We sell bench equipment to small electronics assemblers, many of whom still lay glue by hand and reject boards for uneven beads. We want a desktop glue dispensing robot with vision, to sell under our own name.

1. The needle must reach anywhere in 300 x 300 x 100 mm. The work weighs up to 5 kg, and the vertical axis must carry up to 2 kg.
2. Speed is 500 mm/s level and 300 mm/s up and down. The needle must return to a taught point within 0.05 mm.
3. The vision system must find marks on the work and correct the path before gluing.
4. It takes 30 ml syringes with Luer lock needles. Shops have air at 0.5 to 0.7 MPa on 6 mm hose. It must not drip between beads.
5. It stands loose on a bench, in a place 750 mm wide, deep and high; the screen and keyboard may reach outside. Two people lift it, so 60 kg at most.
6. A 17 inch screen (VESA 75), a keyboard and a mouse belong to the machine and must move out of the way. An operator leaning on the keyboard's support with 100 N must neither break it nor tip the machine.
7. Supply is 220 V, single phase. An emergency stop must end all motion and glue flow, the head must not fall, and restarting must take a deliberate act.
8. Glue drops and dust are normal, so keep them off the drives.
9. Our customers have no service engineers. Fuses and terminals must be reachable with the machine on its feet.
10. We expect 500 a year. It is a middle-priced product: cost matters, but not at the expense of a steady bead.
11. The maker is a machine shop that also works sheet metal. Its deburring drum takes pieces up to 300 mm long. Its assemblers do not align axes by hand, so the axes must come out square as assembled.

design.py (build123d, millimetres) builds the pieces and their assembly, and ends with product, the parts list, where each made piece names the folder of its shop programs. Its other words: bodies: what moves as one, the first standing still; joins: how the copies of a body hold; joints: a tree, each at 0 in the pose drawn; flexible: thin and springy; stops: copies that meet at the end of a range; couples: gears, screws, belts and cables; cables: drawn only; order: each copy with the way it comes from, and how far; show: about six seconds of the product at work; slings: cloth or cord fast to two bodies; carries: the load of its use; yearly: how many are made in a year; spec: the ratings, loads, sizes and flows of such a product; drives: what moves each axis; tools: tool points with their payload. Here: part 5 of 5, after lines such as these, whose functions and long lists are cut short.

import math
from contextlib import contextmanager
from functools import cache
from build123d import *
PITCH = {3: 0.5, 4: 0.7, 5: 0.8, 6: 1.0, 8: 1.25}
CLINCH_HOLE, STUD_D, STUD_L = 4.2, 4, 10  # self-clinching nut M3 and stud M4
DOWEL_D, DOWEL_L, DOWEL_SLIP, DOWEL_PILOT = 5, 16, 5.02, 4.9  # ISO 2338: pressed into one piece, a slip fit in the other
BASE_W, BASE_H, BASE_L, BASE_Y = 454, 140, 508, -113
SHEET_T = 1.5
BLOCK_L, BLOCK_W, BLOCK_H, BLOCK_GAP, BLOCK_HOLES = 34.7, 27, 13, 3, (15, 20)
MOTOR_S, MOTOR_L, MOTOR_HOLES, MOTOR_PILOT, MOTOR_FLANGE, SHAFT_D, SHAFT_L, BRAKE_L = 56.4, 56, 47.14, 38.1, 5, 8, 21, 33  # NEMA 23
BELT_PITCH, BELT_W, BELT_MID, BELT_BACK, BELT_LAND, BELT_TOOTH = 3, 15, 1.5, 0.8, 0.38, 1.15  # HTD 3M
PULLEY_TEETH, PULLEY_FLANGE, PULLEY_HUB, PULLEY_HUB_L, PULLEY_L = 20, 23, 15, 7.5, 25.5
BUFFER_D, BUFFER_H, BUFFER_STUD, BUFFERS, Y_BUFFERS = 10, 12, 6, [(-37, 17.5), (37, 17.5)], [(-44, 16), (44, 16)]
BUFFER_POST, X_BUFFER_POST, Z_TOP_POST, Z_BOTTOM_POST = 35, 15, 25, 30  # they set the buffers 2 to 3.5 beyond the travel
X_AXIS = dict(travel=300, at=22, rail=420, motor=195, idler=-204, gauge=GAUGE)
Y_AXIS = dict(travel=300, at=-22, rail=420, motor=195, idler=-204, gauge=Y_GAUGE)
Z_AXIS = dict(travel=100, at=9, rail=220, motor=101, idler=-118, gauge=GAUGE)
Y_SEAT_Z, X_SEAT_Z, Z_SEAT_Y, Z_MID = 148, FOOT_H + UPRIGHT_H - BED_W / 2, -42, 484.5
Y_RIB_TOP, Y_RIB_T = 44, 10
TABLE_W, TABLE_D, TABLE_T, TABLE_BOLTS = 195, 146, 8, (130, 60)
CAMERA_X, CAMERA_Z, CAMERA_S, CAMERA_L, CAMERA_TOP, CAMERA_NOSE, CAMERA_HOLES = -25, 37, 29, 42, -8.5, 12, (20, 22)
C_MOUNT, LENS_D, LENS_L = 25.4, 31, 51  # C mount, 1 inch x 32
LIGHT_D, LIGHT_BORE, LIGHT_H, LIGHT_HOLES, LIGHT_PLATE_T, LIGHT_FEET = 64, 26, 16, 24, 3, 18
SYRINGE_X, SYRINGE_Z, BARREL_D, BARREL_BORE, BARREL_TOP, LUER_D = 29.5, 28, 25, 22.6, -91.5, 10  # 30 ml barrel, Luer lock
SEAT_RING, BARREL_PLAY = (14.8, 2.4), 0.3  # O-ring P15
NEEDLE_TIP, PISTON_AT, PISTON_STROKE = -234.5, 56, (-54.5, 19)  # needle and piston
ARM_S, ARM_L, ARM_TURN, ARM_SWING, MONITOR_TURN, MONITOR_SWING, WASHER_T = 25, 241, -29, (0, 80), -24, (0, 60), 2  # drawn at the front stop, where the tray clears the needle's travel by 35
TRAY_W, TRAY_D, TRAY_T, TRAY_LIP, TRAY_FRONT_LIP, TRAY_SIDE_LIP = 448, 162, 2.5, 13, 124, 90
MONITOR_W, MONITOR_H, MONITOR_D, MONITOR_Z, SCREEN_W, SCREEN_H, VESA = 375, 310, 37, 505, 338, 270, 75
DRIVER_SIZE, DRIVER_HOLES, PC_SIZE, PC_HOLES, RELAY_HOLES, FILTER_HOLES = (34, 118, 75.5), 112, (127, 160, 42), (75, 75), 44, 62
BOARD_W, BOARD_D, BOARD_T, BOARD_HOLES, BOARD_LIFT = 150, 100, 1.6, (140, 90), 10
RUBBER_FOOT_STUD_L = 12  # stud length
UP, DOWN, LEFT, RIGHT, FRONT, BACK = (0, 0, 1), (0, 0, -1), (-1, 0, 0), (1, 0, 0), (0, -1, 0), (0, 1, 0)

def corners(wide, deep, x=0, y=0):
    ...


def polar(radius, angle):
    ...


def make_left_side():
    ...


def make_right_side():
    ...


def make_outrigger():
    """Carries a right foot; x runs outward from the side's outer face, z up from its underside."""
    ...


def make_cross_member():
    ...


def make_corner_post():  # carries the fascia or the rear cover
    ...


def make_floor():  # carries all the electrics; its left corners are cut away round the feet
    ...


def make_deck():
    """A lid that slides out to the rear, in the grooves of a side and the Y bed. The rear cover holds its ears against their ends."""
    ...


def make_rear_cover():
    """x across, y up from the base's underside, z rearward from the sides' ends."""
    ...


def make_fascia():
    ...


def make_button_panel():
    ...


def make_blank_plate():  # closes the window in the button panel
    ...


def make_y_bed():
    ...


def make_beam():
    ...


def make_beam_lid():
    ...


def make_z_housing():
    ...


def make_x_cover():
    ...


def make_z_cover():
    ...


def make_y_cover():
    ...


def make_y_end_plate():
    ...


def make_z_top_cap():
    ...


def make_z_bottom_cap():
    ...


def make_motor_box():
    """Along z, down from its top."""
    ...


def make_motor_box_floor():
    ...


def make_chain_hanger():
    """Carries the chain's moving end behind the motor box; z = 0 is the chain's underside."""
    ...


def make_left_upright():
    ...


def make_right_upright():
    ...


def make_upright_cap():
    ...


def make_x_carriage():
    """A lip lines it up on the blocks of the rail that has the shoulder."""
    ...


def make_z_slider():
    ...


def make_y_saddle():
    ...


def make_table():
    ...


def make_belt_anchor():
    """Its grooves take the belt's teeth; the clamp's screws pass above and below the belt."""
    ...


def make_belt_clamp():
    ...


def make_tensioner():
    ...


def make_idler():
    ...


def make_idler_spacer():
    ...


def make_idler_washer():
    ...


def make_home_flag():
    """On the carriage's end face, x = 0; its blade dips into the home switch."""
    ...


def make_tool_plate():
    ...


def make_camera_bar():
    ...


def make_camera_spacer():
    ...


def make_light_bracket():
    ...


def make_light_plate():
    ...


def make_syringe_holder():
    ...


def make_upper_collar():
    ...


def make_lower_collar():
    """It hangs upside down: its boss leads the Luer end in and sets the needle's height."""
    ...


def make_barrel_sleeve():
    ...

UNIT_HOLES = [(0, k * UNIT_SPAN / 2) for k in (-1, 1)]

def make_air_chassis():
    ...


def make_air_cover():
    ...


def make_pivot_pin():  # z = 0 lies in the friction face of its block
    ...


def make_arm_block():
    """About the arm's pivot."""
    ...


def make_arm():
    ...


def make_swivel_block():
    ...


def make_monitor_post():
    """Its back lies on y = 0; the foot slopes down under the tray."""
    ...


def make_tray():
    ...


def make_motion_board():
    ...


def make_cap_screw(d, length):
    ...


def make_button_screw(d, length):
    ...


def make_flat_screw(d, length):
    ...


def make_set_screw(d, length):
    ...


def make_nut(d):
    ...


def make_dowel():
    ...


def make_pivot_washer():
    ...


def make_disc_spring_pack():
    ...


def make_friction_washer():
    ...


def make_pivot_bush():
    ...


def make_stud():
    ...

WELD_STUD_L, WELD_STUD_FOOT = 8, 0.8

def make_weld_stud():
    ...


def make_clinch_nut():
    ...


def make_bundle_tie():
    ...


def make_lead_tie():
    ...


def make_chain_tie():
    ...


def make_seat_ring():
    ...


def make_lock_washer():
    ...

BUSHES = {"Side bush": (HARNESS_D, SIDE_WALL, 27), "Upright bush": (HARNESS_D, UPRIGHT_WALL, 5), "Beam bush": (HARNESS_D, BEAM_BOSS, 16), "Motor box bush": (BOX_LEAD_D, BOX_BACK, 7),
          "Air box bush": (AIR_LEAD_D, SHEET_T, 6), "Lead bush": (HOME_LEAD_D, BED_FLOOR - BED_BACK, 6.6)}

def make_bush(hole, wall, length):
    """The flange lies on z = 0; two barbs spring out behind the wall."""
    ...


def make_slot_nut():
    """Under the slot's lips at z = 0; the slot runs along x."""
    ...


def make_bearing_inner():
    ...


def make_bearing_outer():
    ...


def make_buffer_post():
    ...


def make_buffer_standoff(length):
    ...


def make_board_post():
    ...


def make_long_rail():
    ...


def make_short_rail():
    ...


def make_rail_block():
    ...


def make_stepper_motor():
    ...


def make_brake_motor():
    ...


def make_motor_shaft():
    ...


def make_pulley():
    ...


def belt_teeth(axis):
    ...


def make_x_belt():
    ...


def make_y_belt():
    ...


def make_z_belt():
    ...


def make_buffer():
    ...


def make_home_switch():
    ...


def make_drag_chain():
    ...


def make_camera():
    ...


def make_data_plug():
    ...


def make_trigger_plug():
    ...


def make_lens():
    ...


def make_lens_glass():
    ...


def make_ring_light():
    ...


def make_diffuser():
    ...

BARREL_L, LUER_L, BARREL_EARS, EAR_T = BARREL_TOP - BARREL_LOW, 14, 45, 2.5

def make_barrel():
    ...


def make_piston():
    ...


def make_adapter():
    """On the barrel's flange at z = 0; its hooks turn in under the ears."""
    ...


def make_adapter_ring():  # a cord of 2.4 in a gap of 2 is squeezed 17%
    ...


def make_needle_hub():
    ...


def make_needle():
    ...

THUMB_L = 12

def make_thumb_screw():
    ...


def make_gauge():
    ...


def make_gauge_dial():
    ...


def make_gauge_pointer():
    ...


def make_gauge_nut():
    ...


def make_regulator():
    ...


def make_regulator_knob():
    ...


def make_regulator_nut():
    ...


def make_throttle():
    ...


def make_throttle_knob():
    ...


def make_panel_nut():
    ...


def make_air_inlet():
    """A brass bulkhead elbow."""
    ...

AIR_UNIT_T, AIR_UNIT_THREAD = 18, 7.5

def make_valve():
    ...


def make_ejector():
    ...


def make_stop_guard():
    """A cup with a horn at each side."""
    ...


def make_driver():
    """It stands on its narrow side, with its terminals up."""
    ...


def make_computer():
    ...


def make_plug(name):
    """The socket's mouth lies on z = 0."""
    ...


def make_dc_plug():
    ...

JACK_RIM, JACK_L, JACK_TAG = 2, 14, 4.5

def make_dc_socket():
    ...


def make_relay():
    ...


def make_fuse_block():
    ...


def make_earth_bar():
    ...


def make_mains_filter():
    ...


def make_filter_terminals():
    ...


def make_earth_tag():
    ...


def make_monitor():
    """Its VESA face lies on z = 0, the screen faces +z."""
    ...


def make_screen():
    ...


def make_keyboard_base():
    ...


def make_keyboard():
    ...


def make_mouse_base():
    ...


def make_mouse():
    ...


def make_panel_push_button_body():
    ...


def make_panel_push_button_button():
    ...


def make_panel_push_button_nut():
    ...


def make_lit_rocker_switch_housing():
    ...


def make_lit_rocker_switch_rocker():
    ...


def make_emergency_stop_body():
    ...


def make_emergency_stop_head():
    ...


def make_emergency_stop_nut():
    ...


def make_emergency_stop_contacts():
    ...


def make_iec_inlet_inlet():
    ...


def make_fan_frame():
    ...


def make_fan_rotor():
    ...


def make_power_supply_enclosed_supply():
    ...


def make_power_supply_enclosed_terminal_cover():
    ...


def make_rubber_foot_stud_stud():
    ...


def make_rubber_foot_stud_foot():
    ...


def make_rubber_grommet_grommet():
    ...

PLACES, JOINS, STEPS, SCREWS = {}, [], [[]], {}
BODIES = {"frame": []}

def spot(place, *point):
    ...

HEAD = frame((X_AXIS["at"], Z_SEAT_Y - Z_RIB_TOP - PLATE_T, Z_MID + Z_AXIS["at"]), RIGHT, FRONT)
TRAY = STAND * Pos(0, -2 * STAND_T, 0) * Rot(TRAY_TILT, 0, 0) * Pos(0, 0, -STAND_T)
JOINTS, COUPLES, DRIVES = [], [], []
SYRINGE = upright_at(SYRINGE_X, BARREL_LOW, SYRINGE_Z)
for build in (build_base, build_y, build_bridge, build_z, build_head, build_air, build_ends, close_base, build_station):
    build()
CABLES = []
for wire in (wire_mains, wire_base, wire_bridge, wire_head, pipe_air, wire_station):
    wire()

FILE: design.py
if __name__ == "__main__":
    assembly = Compound(children=[
        *[place * piece for piece in [make_floor()] for place in PLACES["Floor"]],  # Floor
        *[place * piece for piece in [make_stud()] for place in PLACES["Stud"]],  # Stud
        *[place * piece for piece in [make_left_side()] for place in PLACES["Left side"]],  # Left side
        *[place * piece for piece in [make_dowel()] for place in PLACES["Dowel"]],  # Dowel
        *[place * piece for piece in [make_right_side()] for place in PLACES["Right side"]],  # Right side
        *[place * piece for piece in [make_button_screw(4, 12)] for place in PLACES["Button screw M4x12"]],  # Button screw M4x12
        *[place * piece for piece in [make_outrigger()] for place in PLACES["Outrigger"]],  # Outrigger
        *[place * piece for piece in [make_rubber_foot_stud_stud()] for place in PLACES["Foot stud"]],  # Foot stud
        *[place * piece for piece in [make_rubber_foot_stud_foot()] for place in PLACES["Foot"]],  # Foot
        *[place * piece for piece in [make_power_supply_enclosed_supply()] for place in PLACES["Power supply"]],  # Power supply
        *[place * piece for piece in [make_power_supply_enclosed_terminal_cover()] for place in PLACES["Terminal cover"]],  # Terminal cover
        *[place * piece for piece in [make_button_screw(4, 6)] for place in PLACES["Button screw M4x6"]],  # Button screw M4x6
        *[place * piece for piece in [make_computer()] for place in PLACES["Computer"]],  # Computer
        *[place * piece for piece in [make_button_screw(4, 8)] for place in PLACES["Button screw M4x8"]],  # Button screw M4x8
        *[place * piece for piece in [make_driver()] for place in PLACES["Stepper driver"]],  # Stepper driver
        *[place * piece for piece in [make_relay()] for place in PLACES["Stop relay"]],  # Stop relay
        *[place * piece for piece in [make_fuse_block()] for place in PLACES["Drive fuse block"]],  # Drive fuse block
        *[place * piece for piece in [make_fuse_block()] for place in PLACES["Fuse block"]],  # Fuse block
        *[place * piece for piece in [make_mains_filter()] for place in PLACES["Mains filter"]],  # Mains filter
        *[place * piece for piece in [make_filter_terminals()] for place in PLACES["Filter terminals"]],  # Filter terminals
        *[place * piece for piece in [make_earth_bar()] for place in PLACES["Earth bar"]],  # Earth bar
        *[place * piece for piece in [make_nut(4)] for place in PLACES["Nut M4"]],  # Nut M4
        *[place * piece for piece in [make_lock_washer()] for place in PLACES["Lock washer"]],  # Lock washer
        *[place * piece for piece in [make_earth_tag()] for place in PLACES["Earth tag"]],  # Earth tag
        *[place * piece for piece in [make_button_screw(4, 10)] for place in PLACES["Button screw M4x10"]],  # Button screw M4x10
        *[place * piece for piece in [make_lead_tie()] for place in PLACES["Lead tie"]],  # Lead tie
        *[place * piece for piece in [make_board_post()] for place in PLACES["Board post"]],  # Board post
        *[place * piece for piece in [make_button_screw(3, 8)] for place in PLACES["Button screw M3x8"]],  # Button screw M3x8
        *[place * piece for piece in [make_motion_board()] for place in PLACES["Motion board"]],  # Motion board
        *[place * piece for piece in [make_button_screw(3, 6)] for place in PLACES["Button screw M3x6"]],  # Button screw M3x6
        *[place * piece for piece in [make_plug("USB plug")] for place in PLACES["USB plug"]],  # USB plug
        *[place * piece for piece in [make_plug("Network plug")] for place in PLACES["Network plug"]],  # Network plug
        *[place * piece for piece in [make_plug("Power plug")] for place in PLACES["Power plug"]],  # Power plug
        *[place * piece for piece in [make_cross_member()] for place in PLACES["Cross member"]],  # Cross member
        *[place * piece for piece in [make_cap_screw(6, 20)] for place in PLACES["Cap screw M6x20"]],  # Cap screw M6x20
        *[place * piece for piece in [make_y_bed()] for place in PLACES["Y bed"]],  # Y bed
        *[place * piece for piece in [make_long_rail()] for place in PLACES["Long rail"]],  # Long rail
        *[place * piece for piece in [make_cap_screw(3, 10)] for place in PLACES["Cap screw M3x10"]],  # Cap screw M3x10
        *[place * piece for piece in [make_rail_block()] for place in PLACES["Long rail block"]],  # Long rail block
        *[place * piece for piece in [make_stepper_motor()] for place in PLACES["Stepper motor"]],  # Stepper motor
        *[place * piece for piece in [make_motor_shaft()] for place in PLACES["Stepper motor shaft"]],  # Stepper motor shaft
        *[place * piece for piece in [make_pulley()] for place in PLACES["Pulley"]],  # Pulley
        *[place * piece for piece in [make_set_screw(3, 4)] for place in PLACES["Set screw M3x4"]],  # Set screw M3x4
        *[place * piece for piece in [make_cap_screw(4, 12)] for place in PLACES["Cap screw M4x12"]],  # Cap screw M4x12
        *[place * piece for piece in [make_tensioner()] for place in PLACES["Tensioner"]],  # Tensioner
        *[place * piece for piece in [make_idler_washer()] for place in PLACES["Idler washer"]],  # Idler washer
        *[place * piece for piece in [make_idler()] for place in PLACES["Idler"]],  # Idler
        *[place * piece for piece in [make_bearing_outer()] for place in PLACES["Bearing outer ring"]],  # Bearing outer ring
        *[place * piece for piece in [make_bearing_inner()] for place in PLACES["Bearing inner ring"]],  # Bearing inner ring
        *[place * piece for piece in [make_idler_spacer()] for place in PLACES["Idler spacer"]],  # Idler spacer
        *[place * piece for piece in [make_button_screw(5, 20)] for place in PLACES["Button screw M5x20"]],  # Button screw M5x20
        *[place * piece for piece in [make_button_screw(3, 10)] for place in PLACES["Button screw M3x10"]],  # Button screw M3x10
        *[place * piece for piece in [make_y_belt()] for place in PLACES["Y belt"]],  # Y belt
        *[place * piece for piece in [make_belt_anchor()] for place in PLACES["Belt anchor"]],  # Belt anchor
        *[place * piece for piece in [make_belt_clamp()] for place in PLACES["Belt clamp"]],  # Belt clamp
        *[place * piece for piece in [make_button_screw(3, 12)] for place in PLACES["Button screw M3x12"]],  # Button screw M3x12
        *[place * piece for piece in [make_bush(*BUSHES["Lead bush"])] for place in PLACES["Lead bush"]],  # Lead bush
        *[place * piece for piece in [make_home_switch()] for place in PLACES["Home switch"]],  # Home switch
        *[place * piece for piece in [make_y_saddle()] for place in PLACES["Y saddle"]],  # Y saddle
        *[place * piece for piece in [make_home_flag()] for place in PLACES["Home flag"]],  # Home flag
        *[place * piece for piece in [make_cap_screw(3, 8)] for place in PLACES["Cap screw M3x8"]],  # Cap screw M3x8
        *[place * piece for piece in [make_flat_screw(5, 16)] for place in PLACES["Flat screw M5x16"]],  # Flat screw M5x16
        *[place * piece for piece in [make_plug("Motor plug")] for place in PLACES["Motor plug"]],  # Motor plug
        *[place * piece for piece in [make_deck()] for place in PLACES["Deck"]],  # Deck
        *[place * piece for piece in [make_y_end_plate()] for place in PLACES["Y end plate"]],  # Y end plate
        *[place * piece for piece in [make_buffer_post()] for place in PLACES["Buffer post"]],  # Buffer post
        *[place * piece for piece in [make_buffer()] for place in PLACES["Buffer"]],  # Buffer
        *[place * piece for piece in [make_button_screw(4, 16)] for place in PLACES["Button screw M4x16"]],  # Button screw M4x16
        *[place * piece for piece in [make_cap_screw(3, 40)] for place in PLACES["Cap screw M3x40"]],  # Cap screw M3x40
        *[place * piece for piece in [make_y_cover()] for place in PLACES["Y cover"]],  # Y cover
        *[place * piece for piece in [make_flat_screw(3, 12)] for place in PLACES["Flat screw M3x12"]],  # Flat screw M3x12
        *[place * piece for piece in [make_table()] for place in PLACES["Table"]],  # Table
        *[place * piece for piece in [make_cap_screw(5, 12)] for place in PLACES["Cap screw M5x12"]],  # Cap screw M5x12
        *[place * piece for piece in [make_slot_nut()] for place in PLACES["Slot nut"]],  # Slot nut
        *[place * piece for piece in [make_left_upright()] for place in PLACES["Left upright"]],  # Left upright
        *[place * piece for piece in [make_buffer_standoff(X_BUFFER_POST)] for place in PLACES["X buffer post"]],  # X buffer post
        *[place * piece for piece in [make_cap_screw(6, 30)] for place in PLACES["Cap screw M6x30"]],  # Cap screw M6x30
        *[place * piece for piece in [make_right_upright()] for place in PLACES["Right upright"]],  # Right upright
        *[place * piece for piece in [make_bush(*BUSHES["Side bush"])] for place in PLACES["Side bush"]],  # Side bush
        *[place * piece for piece in [make_beam()] for place in PLACES["Beam"]],  # Beam
        *[place * piece for piece in [make_bush(*BUSHES["Beam bush"])] for place in PLACES["Beam bush"]],  # Beam bush
        *[place * piece for piece in [make_x_belt()] for place in PLACES["X belt"]],  # X belt
        *[place * piece for piece in [make_x_carriage()] for place in PLACES["X carriage"]],  # X carriage
        *[place * piece for piece in [make_cap_screw(6, 16)] for place in PLACES["Cap screw M6x16"]],  # Cap screw M6x16
        *[place * piece for piece in [make_cap_screw(6, 35)] for place in PLACES["Cap screw M6x35"]],  # Cap screw M6x35
        *[place * piece for piece in [make_cap_screw(3, 16)] for place in PLACES["Cap screw M3x16"]],  # Cap screw M3x16
        *[place * piece for piece in [make_bush(*BUSHES["Upright bush"])] for place in PLACES["Upright bush"]],  # Upright bush
        *[place * piece for piece in [make_x_cover()] for place in PLACES["X cover"]],  # X cover
        *[place * piece for piece in [make_button_screw(3, 16)] for place in PLACES["Button screw M3x16"]],  # Button screw M3x16
        *[place * piece for piece in [make_beam_lid()] for place in PLACES["Beam lid"]],  # Beam lid
        *[place * piece for piece in [make_arm_block()] for place in PLACES["Arm block"]],  # Arm block
        *[place * piece for piece in [make_pivot_pin()] for place in PLACES["Pivot pin"]],  # Pivot pin
        *[place * piece for piece in [make_cap_screw(5, 50)] for place in PLACES["Cap screw M5x50"]],  # Cap screw M5x50
        *[place * piece for piece in [make_upright_cap()] for place in PLACES["Upright cap"]],  # Upright cap
        *[place * piece for piece in [make_z_housing()] for place in PLACES["Z housing"]],  # Z housing
        *[place * piece for piece in [make_cap_screw(4, 16)] for place in PLACES["Cap screw M4x16"]],  # Cap screw M4x16
        *[place * piece for piece in [make_short_rail()] for place in PLACES["Short rail"]],  # Short rail
        *[place * piece for piece in [make_rail_block()] for place in PLACES["Short rail block"]],  # Short rail block
        *[place * piece for piece in [make_brake_motor()] for place in PLACES["Brake motor"]],  # Brake motor
        *[place * piece for piece in [make_motor_shaft()] for place in PLACES["Brake motor shaft"]],  # Brake motor shaft
        *[place * piece for piece in [make_z_belt()] for place in PLACES["Z belt"]],  # Z belt
        *[place * piece for piece in [make_z_slider()] for place in PLACES["Z slider"]],  # Z slider
        *[place * piece for piece in [make_z_bottom_cap()] for place in PLACES["Z bottom cap"]],  # Z bottom cap
        *[place * piece for piece in [make_buffer_standoff(Z_BOTTOM_POST)] for place in PLACES["Z bottom buffer post"]],  # Z bottom buffer post
        *[place * piece for piece in [make_cap_screw(3, 20)] for place in PLACES["Cap screw M3x20"]],  # Cap screw M3x20
        *[place * piece for piece in [make_motor_box()] for place in PLACES["Motor box"]],  # Motor box
        *[place * piece for piece in [make_motor_box_floor()] for place in PLACES["Motor box floor"]],  # Motor box floor
        *[place * piece for piece in [make_bush(*BUSHES["Motor box bush"])] for place in PLACES["Motor box bush"]],  # Motor box bush
        *[place * piece for piece in [make_chain_hanger()] for place in PLACES["Chain hanger"]],  # Chain hanger
        *[place * piece for piece in [make_z_top_cap()] for place in PLACES["Z top cap"]],  # Z top cap
        *[place * piece for piece in [make_buffer_standoff(Z_TOP_POST)] for place in PLACES["Z top buffer post"]],  # Z top buffer post
        *[place * piece for piece in [make_z_cover()] for place in PLACES["Z cover"]],  # Z cover
        *[place * piece for piece in [make_drag_chain()] for place in PLACES["Drag chain"]],  # Drag chain
        *[place * piece for piece in [make_chain_tie()] for place in PLACES["Chain tie"]],  # Chain tie
        *[place * piece for piece in [make_nut(3)] for place in PLACES["Nut M3"]],  # Nut M3
        *[place * piece for piece in [make_tool_plate()] for place in PLACES["Tool plate"]],  # Tool plate
        *[place * piece for piece in [make_bundle_tie()] for place in PLACES["Bundle tie"]],  # Bundle tie
        *[place * piece for piece in [make_camera_bar()] for place in PLACES["Camera bar"]],  # Camera bar
        *[place * piece for piece in [make_light_plate()] for place in PLACES["Light plate"]],  # Light plate
        *[place * piece for piece in [make_light_bracket()] for place in PLACES["Light bracket"]],  # Light bracket
        *[place * piece for piece in [make_flat_screw(3, 10)] for place in PLACES["Flat screw M3x10"]],  # Flat screw M3x10
        *[place * piece for piece in [make_ring_light()] for place in PLACES["Ring light"]],  # Ring light
        *[place * piece for piece in [make_diffuser()] for place in PLACES["Diffuser"]],  # Diffuser
        *[place * piece for piece in [make_camera_spacer()] for place in PLACES["Camera spacer"]],  # Camera spacer
        *[place * piece for piece in [make_camera()] for place in PLACES["Camera"]],  # Camera
        *[place * piece for piece in [make_cap_screw(3, 12)] for place in PLACES["Cap screw M3x12"]],  # Cap screw M3x12
        *[place * piece for piece in [make_lens()] for place in PLACES["Lens"]],  # Lens
        *[place * piece for piece in [make_lens_glass()] for place in PLACES["Lens glass"]],  # Lens glass
        *[place * piece for piece in [make_data_plug()] for place in PLACES["Data plug"]],  # Data plug
        *[place * piece for piece in [make_trigger_plug()] for place in PLACES["Trigger plug"]],  # Trigger plug
        *[place * piece for piece in [make_syringe_holder()] for place in PLACES["Syringe holder"]],  # Syringe holder
        *[place * piece for piece in [make_upper_collar()] for place in PLACES["Upper collar"]],  # Upper collar
        *[place * piece for piece in [make_lower_collar()] for place in PLACES["Lower collar"]],  # Lower collar
        *[place * piece for piece in [make_barrel_sleeve()] for place in PLACES["Barrel sleeve"]],  # Barrel sleeve
        *[place * piece for piece in [make_barrel()] for place in PLACES["Barrel"]],  # Barrel
        *[place * piece for piece in [make_piston()] for place in PLACES["Piston"]],  # Piston
        *[place * piece for piece in [make_adapter()] for place in PLACES["Adapter"]],  # Adapter
        *[place * piece for piece in [make_adapter_ring()] for place in PLACES["Adapter ring"]],  # Adapter ring
        *[place * piece for piece in [make_seat_ring()] for place in PLACES["Seat ring"]],  # Seat ring
        *[place * piece for piece in [make_needle_hub()] for place in PLACES["Needle hub"]],  # Needle hub
        *[place * piece for piece in [make_needle()] for place in PLACES["Needle"]],  # Needle
        *[place * piece for piece in [make_thumb_screw()] for place in PLACES["Thumb screw"]],  # Thumb screw
        *[place * piece for piece in [make_air_chassis()] for place in PLACES["Air chassis"]],  # Air chassis
        *[place * piece for piece in [make_clinch_nut()] for place in PLACES["Clinch nut"]],  # Clinch nut
        *[place * piece for piece in [make_bush(*BUSHES["Air box bush"])] for place in PLACES["Air box bush"]],  # Air box bush
        *[place * piece for piece in [make_valve()] for place in PLACES["Dispense valve"]],  # Dispense valve
        *[place * piece for piece in [make_ejector()] for place in PLACES["Ejector"]],  # Ejector
        *[place * piece for piece in [make_air_inlet()] for place in PLACES["Air inlet"]],  # Air inlet
        *[place * piece for piece in [make_panel_nut()] for place in PLACES["Panel nut"]],  # Panel nut
        *[place * piece for piece in [make_rubber_grommet_grommet()] for place in PLACES["Grommet"]],  # Grommet
        *[place * piece for piece in [make_air_cover()] for place in PLACES["Air cover"]],  # Air cover
        *[place * piece for piece in [make_gauge()] for place in PLACES["Gauge"]],  # Gauge
        *[place * piece for piece in [make_gauge_dial()] for place in PLACES["Gauge dial"]],  # Gauge dial
        *[place * piece for piece in [make_gauge_pointer()] for place in PLACES["Gauge pointer"]],  # Gauge pointer
        *[place * piece for piece in [make_gauge_nut()] for place in PLACES["Gauge nut"]],  # Gauge nut
        *[place * piece for piece in [make_throttle()] for place in PLACES["Throttle"]],  # Throttle

        *[place * piece for piece in [make_throttle_knob()] for place in PLACES["Throttle knob"]],  # Throttle knob
        *[place * piece for piece in [make_regulator()] for place in PLACES["Regulator"]],  # Regulator
        *[place * piece for piece in [make_regulator_knob()] for place in PLACES["Regulator knob"]],  # Regulator knob
        *[place * piece for piece in [make_regulator_nut()] for place in PLACES["Regulator nut"]],  # Regulator nut
        *[place * piece for piece in [make_corner_post()] for place in PLACES["Corner post"]],  # Corner post
        *[place * piece for piece in [make_cap_screw(5, 20)] for place in PLACES["Cap screw M5x20"]],  # Cap screw M5x20
        *[place * piece for piece in [make_rear_cover()] for place in PLACES["Rear cover"]],  # Rear cover
        *[place * piece for piece in [make_iec_inlet_inlet()] for place in PLACES["Mains inlet"]],  # Mains inlet
        *[place * piece for piece in [make_dc_socket()] for place in PLACES["DC socket"]],  # DC socket
        *[place * piece for piece in [make_fan_frame()] for place in PLACES["Fan"]],  # Fan
        *[place * piece for piece in [make_fan_rotor()] for place in PLACES["Fan rotor"]],  # Fan rotor
        *[place * piece for piece in [make_fascia()] for place in PLACES["Fascia"]],  # Fascia
        *[place * piece for piece in [make_blank_plate()] for place in PLACES["Blank plate"]],  # Blank plate
        *[place * piece for piece in [make_button_panel()] for place in PLACES["Button panel"]],  # Button panel
        *[place * piece for piece in [make_weld_stud()] for place in PLACES["Weld stud"]],  # Weld stud
        *[place * piece for piece in [make_panel_push_button_body()] for place in PLACES["Push button"]],  # Push button
        *[place * piece for piece in [make_panel_push_button_button()] for place in PLACES["Push button cap"]],  # Push button cap
        *[place * piece for piece in [make_panel_push_button_nut()] for place in PLACES["Push button nut"]],  # Push button nut
        *[place * piece for piece in [make_lit_rocker_switch_housing()] for place in PLACES["Power switch"]],  # Power switch
        *[place * piece for piece in [make_lit_rocker_switch_rocker()] for place in PLACES["Power rocker"]],  # Power rocker
        *[place * piece for piece in [make_stop_guard()] for place in PLACES["Stop guard"]],  # Stop guard
        *[place * piece for piece in [make_emergency_stop_body()] for place in PLACES["Emergency stop"]],  # Emergency stop
        *[place * piece for piece in [make_emergency_stop_head()] for place in PLACES["Stop mushroom"]],  # Stop mushroom
        *[place * piece for piece in [make_emergency_stop_nut()] for place in PLACES["Stop nut"]],  # Stop nut
        *[place * piece for piece in [make_emergency_stop_contacts()] for place in PLACES["Stop contacts"]],  # Stop contacts
        *[place * piece for piece in [make_friction_washer()] for place in PLACES["Friction washer"]],  # Friction washer
        *[place * piece for piece in [make_arm()] for place in PLACES["Arm"]],  # Arm
        *[place * piece for piece in [make_pivot_bush()] for place in PLACES["Pivot bush"]],  # Pivot bush
        *[place * piece for piece in [make_pivot_washer()] for place in PLACES["Pivot washer"]],  # Pivot washer
        *[place * piece for piece in [make_disc_spring_pack()] for place in PLACES["Disc spring pack"]],  # Disc spring pack
        *[place * piece for piece in [make_button_screw(6, 12)] for place in PLACES["Button screw M6x12"]],  # Button screw M6x12
        *[place * piece for piece in [make_swivel_block()] for place in PLACES["Swivel block"]],  # Swivel block
        *[place * piece for piece in [make_monitor_post()] for place in PLACES["Monitor post"]],  # Monitor post
        *[place * piece for piece in [make_tray()] for place in PLACES["Tray"]],  # Tray
        *[place * piece for piece in [make_button_screw(5, 12)] for place in PLACES["Button screw M5x12"]],  # Button screw M5x12
        *[place * piece for piece in [make_monitor()] for place in PLACES["Monitor"]],  # Monitor
        *[place * piece for piece in [make_screen()] for place in PLACES["Screen"]],  # Screen
        *[place * piece for piece in [make_plug("Video plug")] for place in PLACES["Video plug"]],  # Video plug
        *[place * piece for piece in [make_dc_plug()] for place in PLACES["DC plug"]],  # DC plug
        *[place * piece for piece in [make_keyboard_base()] for place in PLACES["Keyboard base"]],  # Keyboard base
        *[place * piece for piece in [make_keyboard()] for place in PLACES["Keyboard"]],  # Keyboard
        *[place * piece for piece in [make_mouse_base()] for place in PLACES["Mouse base"]],  # Mouse base
        *[place * piece for piece in [make_mouse()] for place in PLACES["Mouse"]],  # Mouse
    ])


def made(material, finish, *names):
    return {name: {"folder": name.lower().replace(" ", "_"), "material": material, "finish": finish} for name in names}


def bought(name, material, finish, grams, *threads, **more):
    return {"bought": name, "material": material, "finish": finish, "grams": grams, **({"threads": list(threads)} if threads else {}), **more}


def thread(d, start, end, male=False, pitch=None):
    return {"male": male, "d": d, "pitch": pitch or PITCH[d], "from": list(start), "to": list(end)}


SILVER, WHITE = "#d4d5d8 anodised aluminium", "#eeeeea paint"
LONG_RAIL, SHORT_RAIL = (f"miniature profile rail 12 with two carriages, {axis['rail']} long, 2.84 kN each" for axis in (X_AXIS, Z_AXIS))
MOTOR = "stepper motor NEMA 23, 56 long, D shaft 8, 1.2 N m, 2.8 A"
BRAKE_MOTOR = MOTOR + ", with spring-applied brake 1.5 N m, 24 V 9 W"
BLOCK_THREADS = [thread(3, (x, y, BLOCK_H), (x, y, BLOCK_H - 3.5)) for x, y in corners(*BLOCK_HOLES)]
UNIT_THREADS = [thread(3, (x, y, 0), (x, y, AIR_UNIT_THREAD)) for x, y in UNIT_HOLES]
CAMERA_NAME = "GigE machine vision camera 29 x 29 x 42, C mount, 24 V 3 W, with locking data and trigger leads"
LENS_NAME, LIGHT_NAME = "C-mount lens 25 mm with locking screw", "LED ring light 64 x 26, 24 V 4 W"
SYRINGE_NAME, NEEDLE_NAME = "dispensing syringe 30 ml with piston and air adapter", "dispensing needle 18 G, Luer lock"
GAUGE_NAME, REGULATOR_NAME, THROTTLE_NAME = "panel pressure gauge 40, 0 to 10 bar", "panel air regulator M30, 0.5 to 7 bar, push-in ports, with a branch on its inlet", "panel needle valve M12, 4 mm push-in ports"
MONITOR_NAME, KEYBOARD_NAME, MOUSE_NAME = "LCD monitor 17 inch 5:4, 24 V 20 W, VESA 75", "wireless compact keyboard", "wireless mouse"

product = {
    "name": "Benchtop vision glue dispensing robot",
    "yearly": 500,
    "pieces": {
        **made("aluminium 6063-T6", SILVER, "Left side", "Right side", "Left upright", "Right upright", "Beam", "Y bed", "Z housing", "Motor box", "X cover", "Y cover", "Z cover"),
        **made("aluminium 6061-T6", SILVER, "Outrigger", "Cross member", "Corner post", "Y end plate", "Z top cap", "Z bottom cap", "X carriage", "Y saddle", "Z slider", "Table", "Belt anchor", "Idler",
               "Tool plate", "Camera bar", "Camera spacer", "Light bracket", "Syringe holder", "Upper collar", "Lower collar", "Arm block", "Arm", "Swivel block"),
        **made("aluminium 5052-H32", SILVER, "Upright cap", "Beam lid", "Motor box floor", "Chain hanger"),
        **made("steel DC01", WHITE, "Rear cover", "Button panel", "Blank plate", "Air chassis", "Air cover"),
        **made("mild steel S235", WHITE, "Monitor post", "Tray"),
        **made("steel DC01", "zinc steel", "Floor", "Home flag", "Belt clamp"),
        **made("mild steel S235", "zinc steel", "Tensioner"),
        **made("steel C45", "blackened steel", "Pivot pin"),
        **made("stainless steel 304", "#b4b7c0 stainless steel", "Deck", "Light plate"),
        **made("stainless steel 303", "stainless steel", "Idler spacer", "Idler washer"),
        **made("acetal (POM)", "white plastic", "Barrel sleeve"),
        **made("ABS V0", "#eeeeea plastic", "Fascia"),
        **made("FR4", "green plastic", "Motion board"),
        **{name: {"bought": size, "finish": "stainless steel"} for name, size in SCREWS.items()},
        "Nut M3": {"bought": "ISO4032 M3"},
        "Nut M4": {"bought": "ISO4032 M4"},
        "Dowel": {"bought": f"ISO2338 {DOWEL_D}x{DOWEL_L}"},
        "Pivot washer": bought("large washer ISO 7093 M6, 18 x 1.6", "steel", "zinc steel", 2.8),
        "Pivot bush": bought("wrapped composite bush 16 x 18 x 10, PTFE-lined", "steel", "tin", 3.9),
        "Stud": {"bought": f"STUD M{STUD_D}x{STUD_L}"},
        "Weld stud": bought("weld stud ISO 13918 PT, M4 x 8", "mild steel", "steel", 0.9, thread(STUD_D, (0, 0, 0), (0, 0, WELD_STUD_L), True)),
        "Clinch nut": {"bought": "CLINCH M3"},
        "Disc spring pack": bought("pack of three disc springs DIN 2093 B 20, in series, 670 N as fitted", "spring steel", "blackened steel", 4.4),
        "Bundle tie": bought("screw-down cable tie mount M4 with cable tie", "PA6", "white plastic", 0.7),
        "Lead tie": bought("screw-down cable tie mount M4 with short cable tie", "PA6", "white plastic", 0.6),
        "Chain tie": bought("screw-down cable tie mount M4 with long cable tie", "PA6", "white plastic", 0.8),
        "Seat ring": {"bought": f"ORING {SEAT_RING[0]}x{SEAT_RING[1]}"},
        "Bearing inner ring": {"bought": "BEARING 695"},
        "Bearing outer ring": {"bought": "BEARING 695"},
        "Lock washer": bought("toothed lock washer M4, DIN 6798 A", "spring steel", "zinc steel", 0.13),
        **{name: bought(f"split nylon snap bush for a {hole} mm hole in a {wall} mm wall", "PA6", "black plastic", round(0.0032 * hole * (length + 2), 2)) for name, (hole, wall, length) in BUSHES.items()},
        "Friction washer": bought("brass thrust washer 16.2 x 24 x 2", "brass", "brass", 4.2),
        "Slot nut": bought("sliding T-slot nut, slot 6, M6", "steel", "zinc steel", 3, thread(6, (0, 0, 0), (0, 0, -4))),
        "Buffer post": bought("hexagon standoff M4 x 35, female-female", "brass", "brass", 10, thread(4, (0, 0, 0), (0, 0, 10)), thread(4, (0, 0, BUFFER_POST), (0, 0, BUFFER_POST - 10))),
        **{name: bought(f"hexagon standoff M4 x {length} + {BUFFER_STUD}, male-female", "steel", "blackened steel", round(0.32 * length - 0.2, 1), thread(4, (0, 0, 0), (0, 0, -BUFFER_STUD), True), thread(4, (0, 0, length), (0, 0, length - BUFFER_STUD - 2)))
           for name, length in (("X buffer post", X_BUFFER_POST), ("Z top buffer post", Z_TOP_POST), ("Z bottom buffer post", Z_BOTTOM_POST))},
        "Board post": bought("hexagon standoff M3 x 10, tapped through", "brass", "brass", 1.6, thread(3, (0, 0, 0), (0, 0, BOARD_LIFT))),
        "Buffer": bought("polyurethane buffer 10 x 12, 90 Shore A, with stud M4 x 6", "TPU", "black rubber", 2, thread(4, (0, 0, 0), (0, 0, -BUFFER_STUD), True)),
        "Thumb screw": bought("knurled thumb screw M3 x 12, head 9", "brass", "chrome", 4, thread(3, (0, 0, -3), (0, 0, -THUMB_L), True)),
        "Panel nut": bought("panel nut M12 x 1", "brass", "chrome", 1.4, thread(12, (0, 0, 0), (0, 0, 3), pitch=1)),
        "Long rail": bought(LONG_RAIL, "bearing steel", "ground steel", 273),
        "Long rail block": bought(LONG_RAIL, "bearing steel", "ground steel", 34, *BLOCK_THREADS),
        "Short rail": bought(SHORT_RAIL, "bearing steel", "ground steel", 143),
        "Short rail block": bought(SHORT_RAIL, "bearing steel", "ground steel", 34, *BLOCK_THREADS),
        "Stepper motor": bought(MOTOR, "laminated steel", "black paint", 680),
        "Stepper motor shaft": bought(MOTOR, "stainless steel 303", "ground steel", 27),
        "Brake motor": bought(BRAKE_MOTOR, "laminated steel", "black paint", 1060),
        "Brake motor shaft": bought(BRAKE_MOTOR, "stainless steel 303", "ground steel", 27),
        "Pulley": bought("timing pulley HTD 3M, 20 teeth, 15 mm belt, bore 8", "aluminium 6061", "aluminium", 13,
                         *[thread(3, (*polar(SHAFT_D / 2, a), PULLEY_HUB_L / 2), (*polar(PULLEY_HUB / 2, a), PULLEY_HUB_L / 2)) for a in (0, 90)]),
        **{f"{name} belt": bought(f"timing belt HTD 3M, 15 wide, endless, {belt_teeth(axis) * BELT_PITCH} long, {belt_teeth(axis)} teeth", "rubber", "black rubber", grams, flexible=True)
           for name, axis, grams in (("X", X_AXIS, 28), ("Y", Y_AXIS, 28), ("Z", Z_AXIS, 16.5))},
        "Home switch": bought("slotted optical switch 5 mm, 24 V, NPN, with 3-way plug", "PC", "black plastic", 3),
        "Drag chain": bought("drag chain 15 x 30, R 45, 30 links with snap-open bars and end brackets", "PA6", "black plastic", 160, flexible=True),
        "Camera": bought(CAMERA_NAME, "aluminium", "black paint", 68, thread(C_MOUNT, (0, 0, -CAMERA_NOSE), (0, 0, 5 - CAMERA_NOSE), pitch=0.794),
                         *[thread(3, (x, CAMERA_S / 2, z), (x, CAMERA_S / 2 - 4.5, z)) for x, z in corners(*CAMERA_HOLES, 0, CAMERA_L / 2)]),
        "Data plug": bought(CAMERA_NAME, "PVC", "black plastic", 12),
        "Trigger plug": bought(CAMERA_NAME, "brass", "dark grey plastic", 10),
        "Lens": bought(LENS_NAME, "aluminium", "black paint", 55, thread(C_MOUNT, (0, 0, 0), (0, 0, 4), True, 0.794)),
        "Lens glass": bought(LENS_NAME, "glass", "clear", 8),
        "Ring light": bought(LIGHT_NAME, "aluminium", "black paint", 80, *[thread(3, (x, y, 0), (x, y, -6)) for x, y in corners(LIGHT_HOLES, LIGHT_HOLES)]),
        "Diffuser": bought(LIGHT_NAME, "acrylic", "white plastic", 5),
        "Barrel": bought(SYRINGE_NAME, "PP", "clear", 10, thread(8, (0, 0, -LUER_L), (0, 0, -6), pitch=2.5)),
        "Piston": bought(SYRINGE_NAME, "HDPE", "white plastic", 2),
        "Adapter": bought(SYRINGE_NAME, "acetal (POM)", "#14a05a plastic", 14),
        "Adapter ring": bought(SYRINGE_NAME, "rubber NBR", "black rubber", 0.3),
        "Needle hub": bought(NEEDLE_NAME, "PP", "#14a05a plastic", 0.4, thread(8, (0, 0, -LUER_L), (0, 0, -6), True, 2.5)),
        "Needle": bought(NEEDLE_NAME, "stainless steel 304", "stainless steel", 0.1),
        "Gauge": bought(GAUGE_NAME, "stainless steel 304", "chrome", 60, thread(40, (0, 0, -SHEET_T), (0, 0, -22), True, 1)),
        "Gauge dial": bought(GAUGE_NAME, "aluminium", "white paint", 2),
        "Gauge pointer": bought(GAUGE_NAME, "aluminium", "black paint", 0.2),
        "Gauge nut": bought(GAUGE_NAME, "PA6", "black plastic", 3, thread(40, (0, 0, 0), (0, 0, 5), pitch=1)),
        "Regulator": bought(REGULATOR_NAME, "aluminium A380", "aluminium", 170, thread(30, (0, 0, 0), (0, 0, 8), True, 1.5)),
        "Regulator knob": bought(REGULATOR_NAME, "acetal (POM)", "#a8a6a2 plastic", 10),
        "Regulator nut": bought(REGULATOR_NAME, "acetal (POM)", "#a8a6a2 plastic", 4, thread(30, (0, 0, 0), (0, 0, 7), pitch=1.5)),
        "Throttle": bought(THROTTLE_NAME, "brass", "chrome", 45, thread(12, (0, 0, 0), (0, 0, 5), True, 1)),
        "Throttle knob": bought(THROTTLE_NAME, "aluminium", "black paint", 3),
        "Air inlet": bought("brass bulkhead elbow M12, 6 mm push-in, 10 bar", "brass", "brass", 30, thread(12, (0, 0, 0), (0, 0, -8), True, 1)),
        "Dispense valve": bought("direct-acting solenoid air valve 3/2, 24 V 3 W, 4 mm push-in ports", "aluminium", "dark grey paint", 110, *UNIT_THREADS),
        "Ejector": bought("venturi vacuum ejector with silencer, 4 mm push-in ports", "aluminium", "aluminium", 50, *UNIT_THREADS),
        "Stop guard": bought("yellow guard for a 22 mm emergency stop", "PC", "#f0d018 plastic", 10),
        "Stepper driver": bought("two-phase microstepping driver, 20 to 50 V, 4.2 A peak", "aluminium", "black paint", 280),
        "Computer": bought("fanless industrial PC, 24 V 30 W, two GigE, three USB and video", "aluminium", "dark grey paint", 1200, *[thread(4, (x, y, 0), (x, y, 7)) for x, y in corners(*PC_HOLES)]),
        "Stop relay": bought("flange power relay, 24 V coil 1 W, 2 NO contacts of AgSnO2, 20 A at 30 V DC, 120 A inrush", "PBT-GF30", "black plastic", 55),
        "Drive fuse block": bought("blade fuse block, 4 ways with return bus, 32 V 40 A, fuses 4, 4, 4 and 1 A", "PBT-GF30", "black plastic", 85),
        "Fuse block": bought("blade fuse block, 4 ways with return bus, 32 V 40 A, fuses 3, 2 and 3 A and a spare", "PBT-GF30", "black plastic", 85),
        "Earth bar": bought("brass earth bar, 6 ways with a screw each", "brass", "brass", 56),
        **{name: bought(text, "PVC", "black plastic", grams) for name, text, grams in (
            ("Power plug", "keyed 2-way power plug, 8 A", 4), ("USB plug", "USB A plug, moulded on its lead", 6), ("Network plug", "RJ45 plug, moulded on its lead", 7),
            ("Video plug", "HDMI plug, moulded on its lead", 10), ("Motor plug", "keyed 6-way motor plug, 5 A", 1.5), ("DC plug", "barrel plug 5.5 x 2.5, 5 A, moulded on its lead", 4))},
        "DC socket": bought("DC panel socket 5.5 x 2.5, M12 x 1, 5 A", "PA6", "black plastic", 4, thread(12, (0, 0, 0), (0, 0, -JACK_L), True, 1)),
        "Mains filter": bought("mains filter 250 V 6 A, push-on tabs", "steel", "zinc steel", 100),
        "Filter terminals": bought("mains filter 250 V 6 A, push-on tabs", "PBT-GF30", "black plastic", 13),
        "Earth tag": bought("crimp ring tag M4 for the earth wire", "copper", "tin", 1),
        "Monitor": bought(MONITOR_NAME, "ABS", "#232323 plastic", 2300, *[thread(4, (x, y, 0), (x, y, 9)) for x, y in corners(VESA, VESA)]),
        "Screen": bought(MONITOR_NAME, "glass", "#141618 paint", 400),
        "Keyboard base": bought(KEYBOARD_NAME, "ABS", "#3cb4e6 plastic", 130),
        "Keyboard": bought(KEYBOARD_NAME, "ABS", "#2a2a2c plastic", 230),
        "Mouse base": bought(MOUSE_NAME, "ABS", "#3cb4e6 plastic", 40),
        "Mouse": bought(MOUSE_NAME, "ABS", "#2a2a2c plastic", 35),
        "Push button": {"bought": "panel push button 19 mm, momentary, flush, 5 A", "material": "stainless steel 304", "finish": "stainless steel", "grams": 21.6, "threads": [{"male": True, "d": 19, "pitch": 1, "from": [0.0, 0.0, 0.0], "to": [0.0, 0.0, -16.0]}]},
        "Push button cap": {"bought": "panel push button 19 mm, momentary, flush, 5 A", "material": "stainless steel 304", "finish": "stainless steel", "grams": 3.6},
        "Push button nut": {"bought": "panel push button 19 mm, momentary, flush, 5 A", "material": "nickel brass", "finish": "nickel", "grams": 4.2, "threads": [{"male": False, "d": 19, "pitch": 1, "from": [0.0, 0.0, -2.0], "to": [0.0, 0.0, -5.0]}]},
        "Power switch": {"bought": "lit rocker switch 31 x 25, cut-out 28.5 x 22, 2-pole, 16 A, 230 V", "material": "pa66", "finish": "black plastic", "grams": 11.2},
        "Power rocker": {"bought": "lit rocker switch 31 x 25, cut-out 28.5 x 22, 2-pole, 16 A, 230 V", "material": "pc", "finish": "red plastic", "grams": 3.8},
        "Emergency stop": {"bought": "emergency stop button 22 mm, low 34 mm head, twist release, 2 NC", "material": "pa6", "finish": "black plastic", "grams": 14, "threads": [{"male": True, "d": 22, "pitch": 1.5, "from": [0.0, 0.0, -13.0], "to": [0.0, 0.0, -0.5]}]},
        "Stop mushroom": {"bought": "emergency stop button 22 mm, low 34 mm head, twist release, 2 NC", "material": "pa6", "finish": "red plastic", "grams": 9},
        "Stop nut": {"bought": "emergency stop button 22 mm, low 34 mm head, twist release, 2 NC", "material": "pa6", "finish": "grey plastic", "grams": 4, "threads": [{"male": False, "d": 22, "pitch": 1.5, "from": [0, 0, -10.5], "to": [0, 0, -4.5]}]},
        "Stop contacts": {"bought": "emergency stop button 22 mm, low 34 mm head, twist release, 2 NC", "material": "pa6", "finish": "grey plastic", "grams": 28},
        "Mains inlet": {"bought": "IEC appliance inlet C14, 10 A, with fuse, snap-in, 1.5 mm panel", "material": "pa6", "finish": "black plastic", "grams": 17},
        "Fan": {"bought": "axial fan 60 x 60 x 25, 24 V, 38 m3/h", "material": "pbt, glass-filled", "finish": "black plastic", "grams": 37.7},
        "Fan rotor": {"bought": "axial fan 60 x 60 x 25, 24 V, 38 m3/h", "material": "pbt, glass-filled, on a steel ring magnet", "finish": "dark grey plastic", "grams": 26.0},
        "Power supply": {"bought": "enclosed power supply 24 V 350 W, 14.6 A, 215 x 115 x 30", "material": "aluminium", "finish": "aluminium", "grams": 760, "threads": [{"male": False, "d": 4, "pitch": 0.7, "from": [-75.0, -25.0, 0.0], "to": [-75.0, -25.0, 4.0]}, {"male": False, "d": 4, "pitch": 0.7, "from": [-75.0, 25.0, 0.0], "to": [-75.0, 25.0, 4.0]}, {"male": False, "d": 4, "pitch": 0.7, "from": [75.0, -25.0, 0.0], "to": [75.0, -25.0, 4.0]}, {"male": False, "d": 4, "pitch": 0.7, "from": [75.0, 25.0, 0.0], "to": [75.0, 25.0, 4.0]}]},
        "Terminal cover": {"bought": "enclosed power supply 24 V 350 W, 14.6 A, 215 x 115 x 30", "material": "pc", "finish": "clear", "grams": 2.6},
        "Foot stud": {"bought": "rubber foot with stud 30 x 15, M8 x 12, 40 kg", "material": "zinc steel", "finish": "zinc steel", "grams": 13.7, "threads": [thread(8, (0, 0, 0), (0, 0, RUBBER_FOOT_STUD_L), True)]},
        "Foot": {"bought": "rubber foot with stud 30 x 15, M8 x 12, 40 kg", "material": "rubber", "finish": "black rubber", "grams": 9.36},
        "Grommet": {"bought": "rubber grommet for a 20 mm hole, 20 x 15, 1.5 mm panel", "material": "rubber", "finish": "black rubber", "grams": 1.9, "flexible": True},
    },
    "bodies": BODIES,
    "joins": JOINS,
    "joints": JOINTS,
    "stops": [{"joint": joint, "at": at, "between": ["Arm-1", block]} for joint, swing, block in (("arm", ARM_SWING, "Arm block-1"), ("monitor", MONITOR_SWING, "Swivel block-1")) for at in swing],
    "couples": COUPLES,
    "drives": DRIVES,
    "slings": [["Drag chain-1", "frame", "cross slide"]],
    "tools": [{"on": "Tool plate-1", "at": spot(HEAD, SYRINGE_X, NEEDLE_TIP, SYRINGE_Z), "payload_kg": 2},
              {"on": "Table-1", "at": [0, BASE_Y + Y_AXIS["at"], Y_SEAT_Z + Y_RIB_TOP + TABLE_T], "payload_kg": 5}],
    # Rails: 220 V from the fused inlet (5 A) through the filter and the two-pole switch to the supply.
    #   Earth: from the inlet to a stud of its own on the floor. The earth bar on the floor has one screw each for the supply, the button panel, the frame, both decks and the rear cover.
    #   24 V 14.6 A from the supply, in wires of 2.5 mm2, to two fuse blocks; every branch has its own fuse, its own return and wires of 1 mm2 (the sense pair and the monitor's lead 0.5).
    #     Fuse block: computer 1.3 A (fuse 3 A), monitor 0.8 A by the rear socket and its own lead (2 A), motion board 1.2 A (3 A).
    #     Drive fuse block, behind the stop relay's first contact: the drivers, 3 x 2.8 A (4 A each), and the board's input "sense" (1 A).
    #   5 V 0.5 A from the board's converter: controller module and the drivers' opto inputs, which a transistor array switches (53 kHz at 500 mm/s). The module takes its moves from the computer by the USB lead.
    # X, Y and Z motor: each on its own driver (4.2 A peak) by its motor cable; step, direction and enable by the driver's signal cable. Z brake: board output "brake", by the brake cable.
    # Stop: the button's first NC contact cuts the relay's coil, the brake and the valve, so that the drives lose their power (X and Y may still coast to their buffers), the head is held and the syringe is vented; its second cuts the 5 V of the step inputs.
    #   The relay holds itself in by its second contact, and only the reset button (button 3) pulls it in. "sense" shows a welded contact, and the controller then refuses to run.
    # Home switches: board inputs "X home", "Y home", "Z home" by their leads. Four buttons: inputs "button 1" to "button 4". The motors have no encoders.
    # Valve, ring light and fan: board outputs "valve", "light", "fan". Camera: 24 V and trigger from "camera", its data cable to the computer. Monitor: video lead from the computer's rear face.
    "cables": CABLES,
    "order": STEPS[0],
    "show": [{"move": {"X": -77, "Y": -33}, "seconds": 0.7}, {"move": {"X": 83, "Y": 57}, "seconds": 0.8}, {"move": {"X": 33, "Y": 71, "Z": -58.5}, "seconds": 0.7},
             {"move": {"X": -137, "piston": -0.3}, "seconds": 0.8, "steady": True}, {"move": {"Y": -39, "piston": -0.5}, "seconds": 0.6, "steady": True}, {"move": {"X": 33, "piston": -0.8}, "seconds": 0.8, "steady": True},
             {"move": {"Y": 71, "piston": -1}, "seconds": 0.6, "steady": True}, {"move": {"Z": 38, "Y": -120}, "seconds": 0.8}, {"move": {"X": 0, "Y": 0, "Z": 0}, "seconds": 0.7}],
    "carries": [{"on": ["Table-1"], "newtons": 50}],
    "spec": {"grams": 52000,
             "volts": 220, "watts": 350, "mates": [["Monitor post-1", "VESA 75"]],
             "flows": [{"of": "glue", "bar": 7, "in": spot(SYRINGE, 0, 0, PISTON_AT / 2), "out": spot(HEAD, SYRINGE_X, NEEDLE_TIP + 1, SYRINGE_Z), "bore": 0.8}],
             "loads": [{"on": "Tray-1", "newtons": 100, "way": DOWN, "at": spot(TRAY, TRAY_W / 2 - 20, -TRAY_D / 2, TRAY_T)}]},  # a hand leans on the tray's end
}
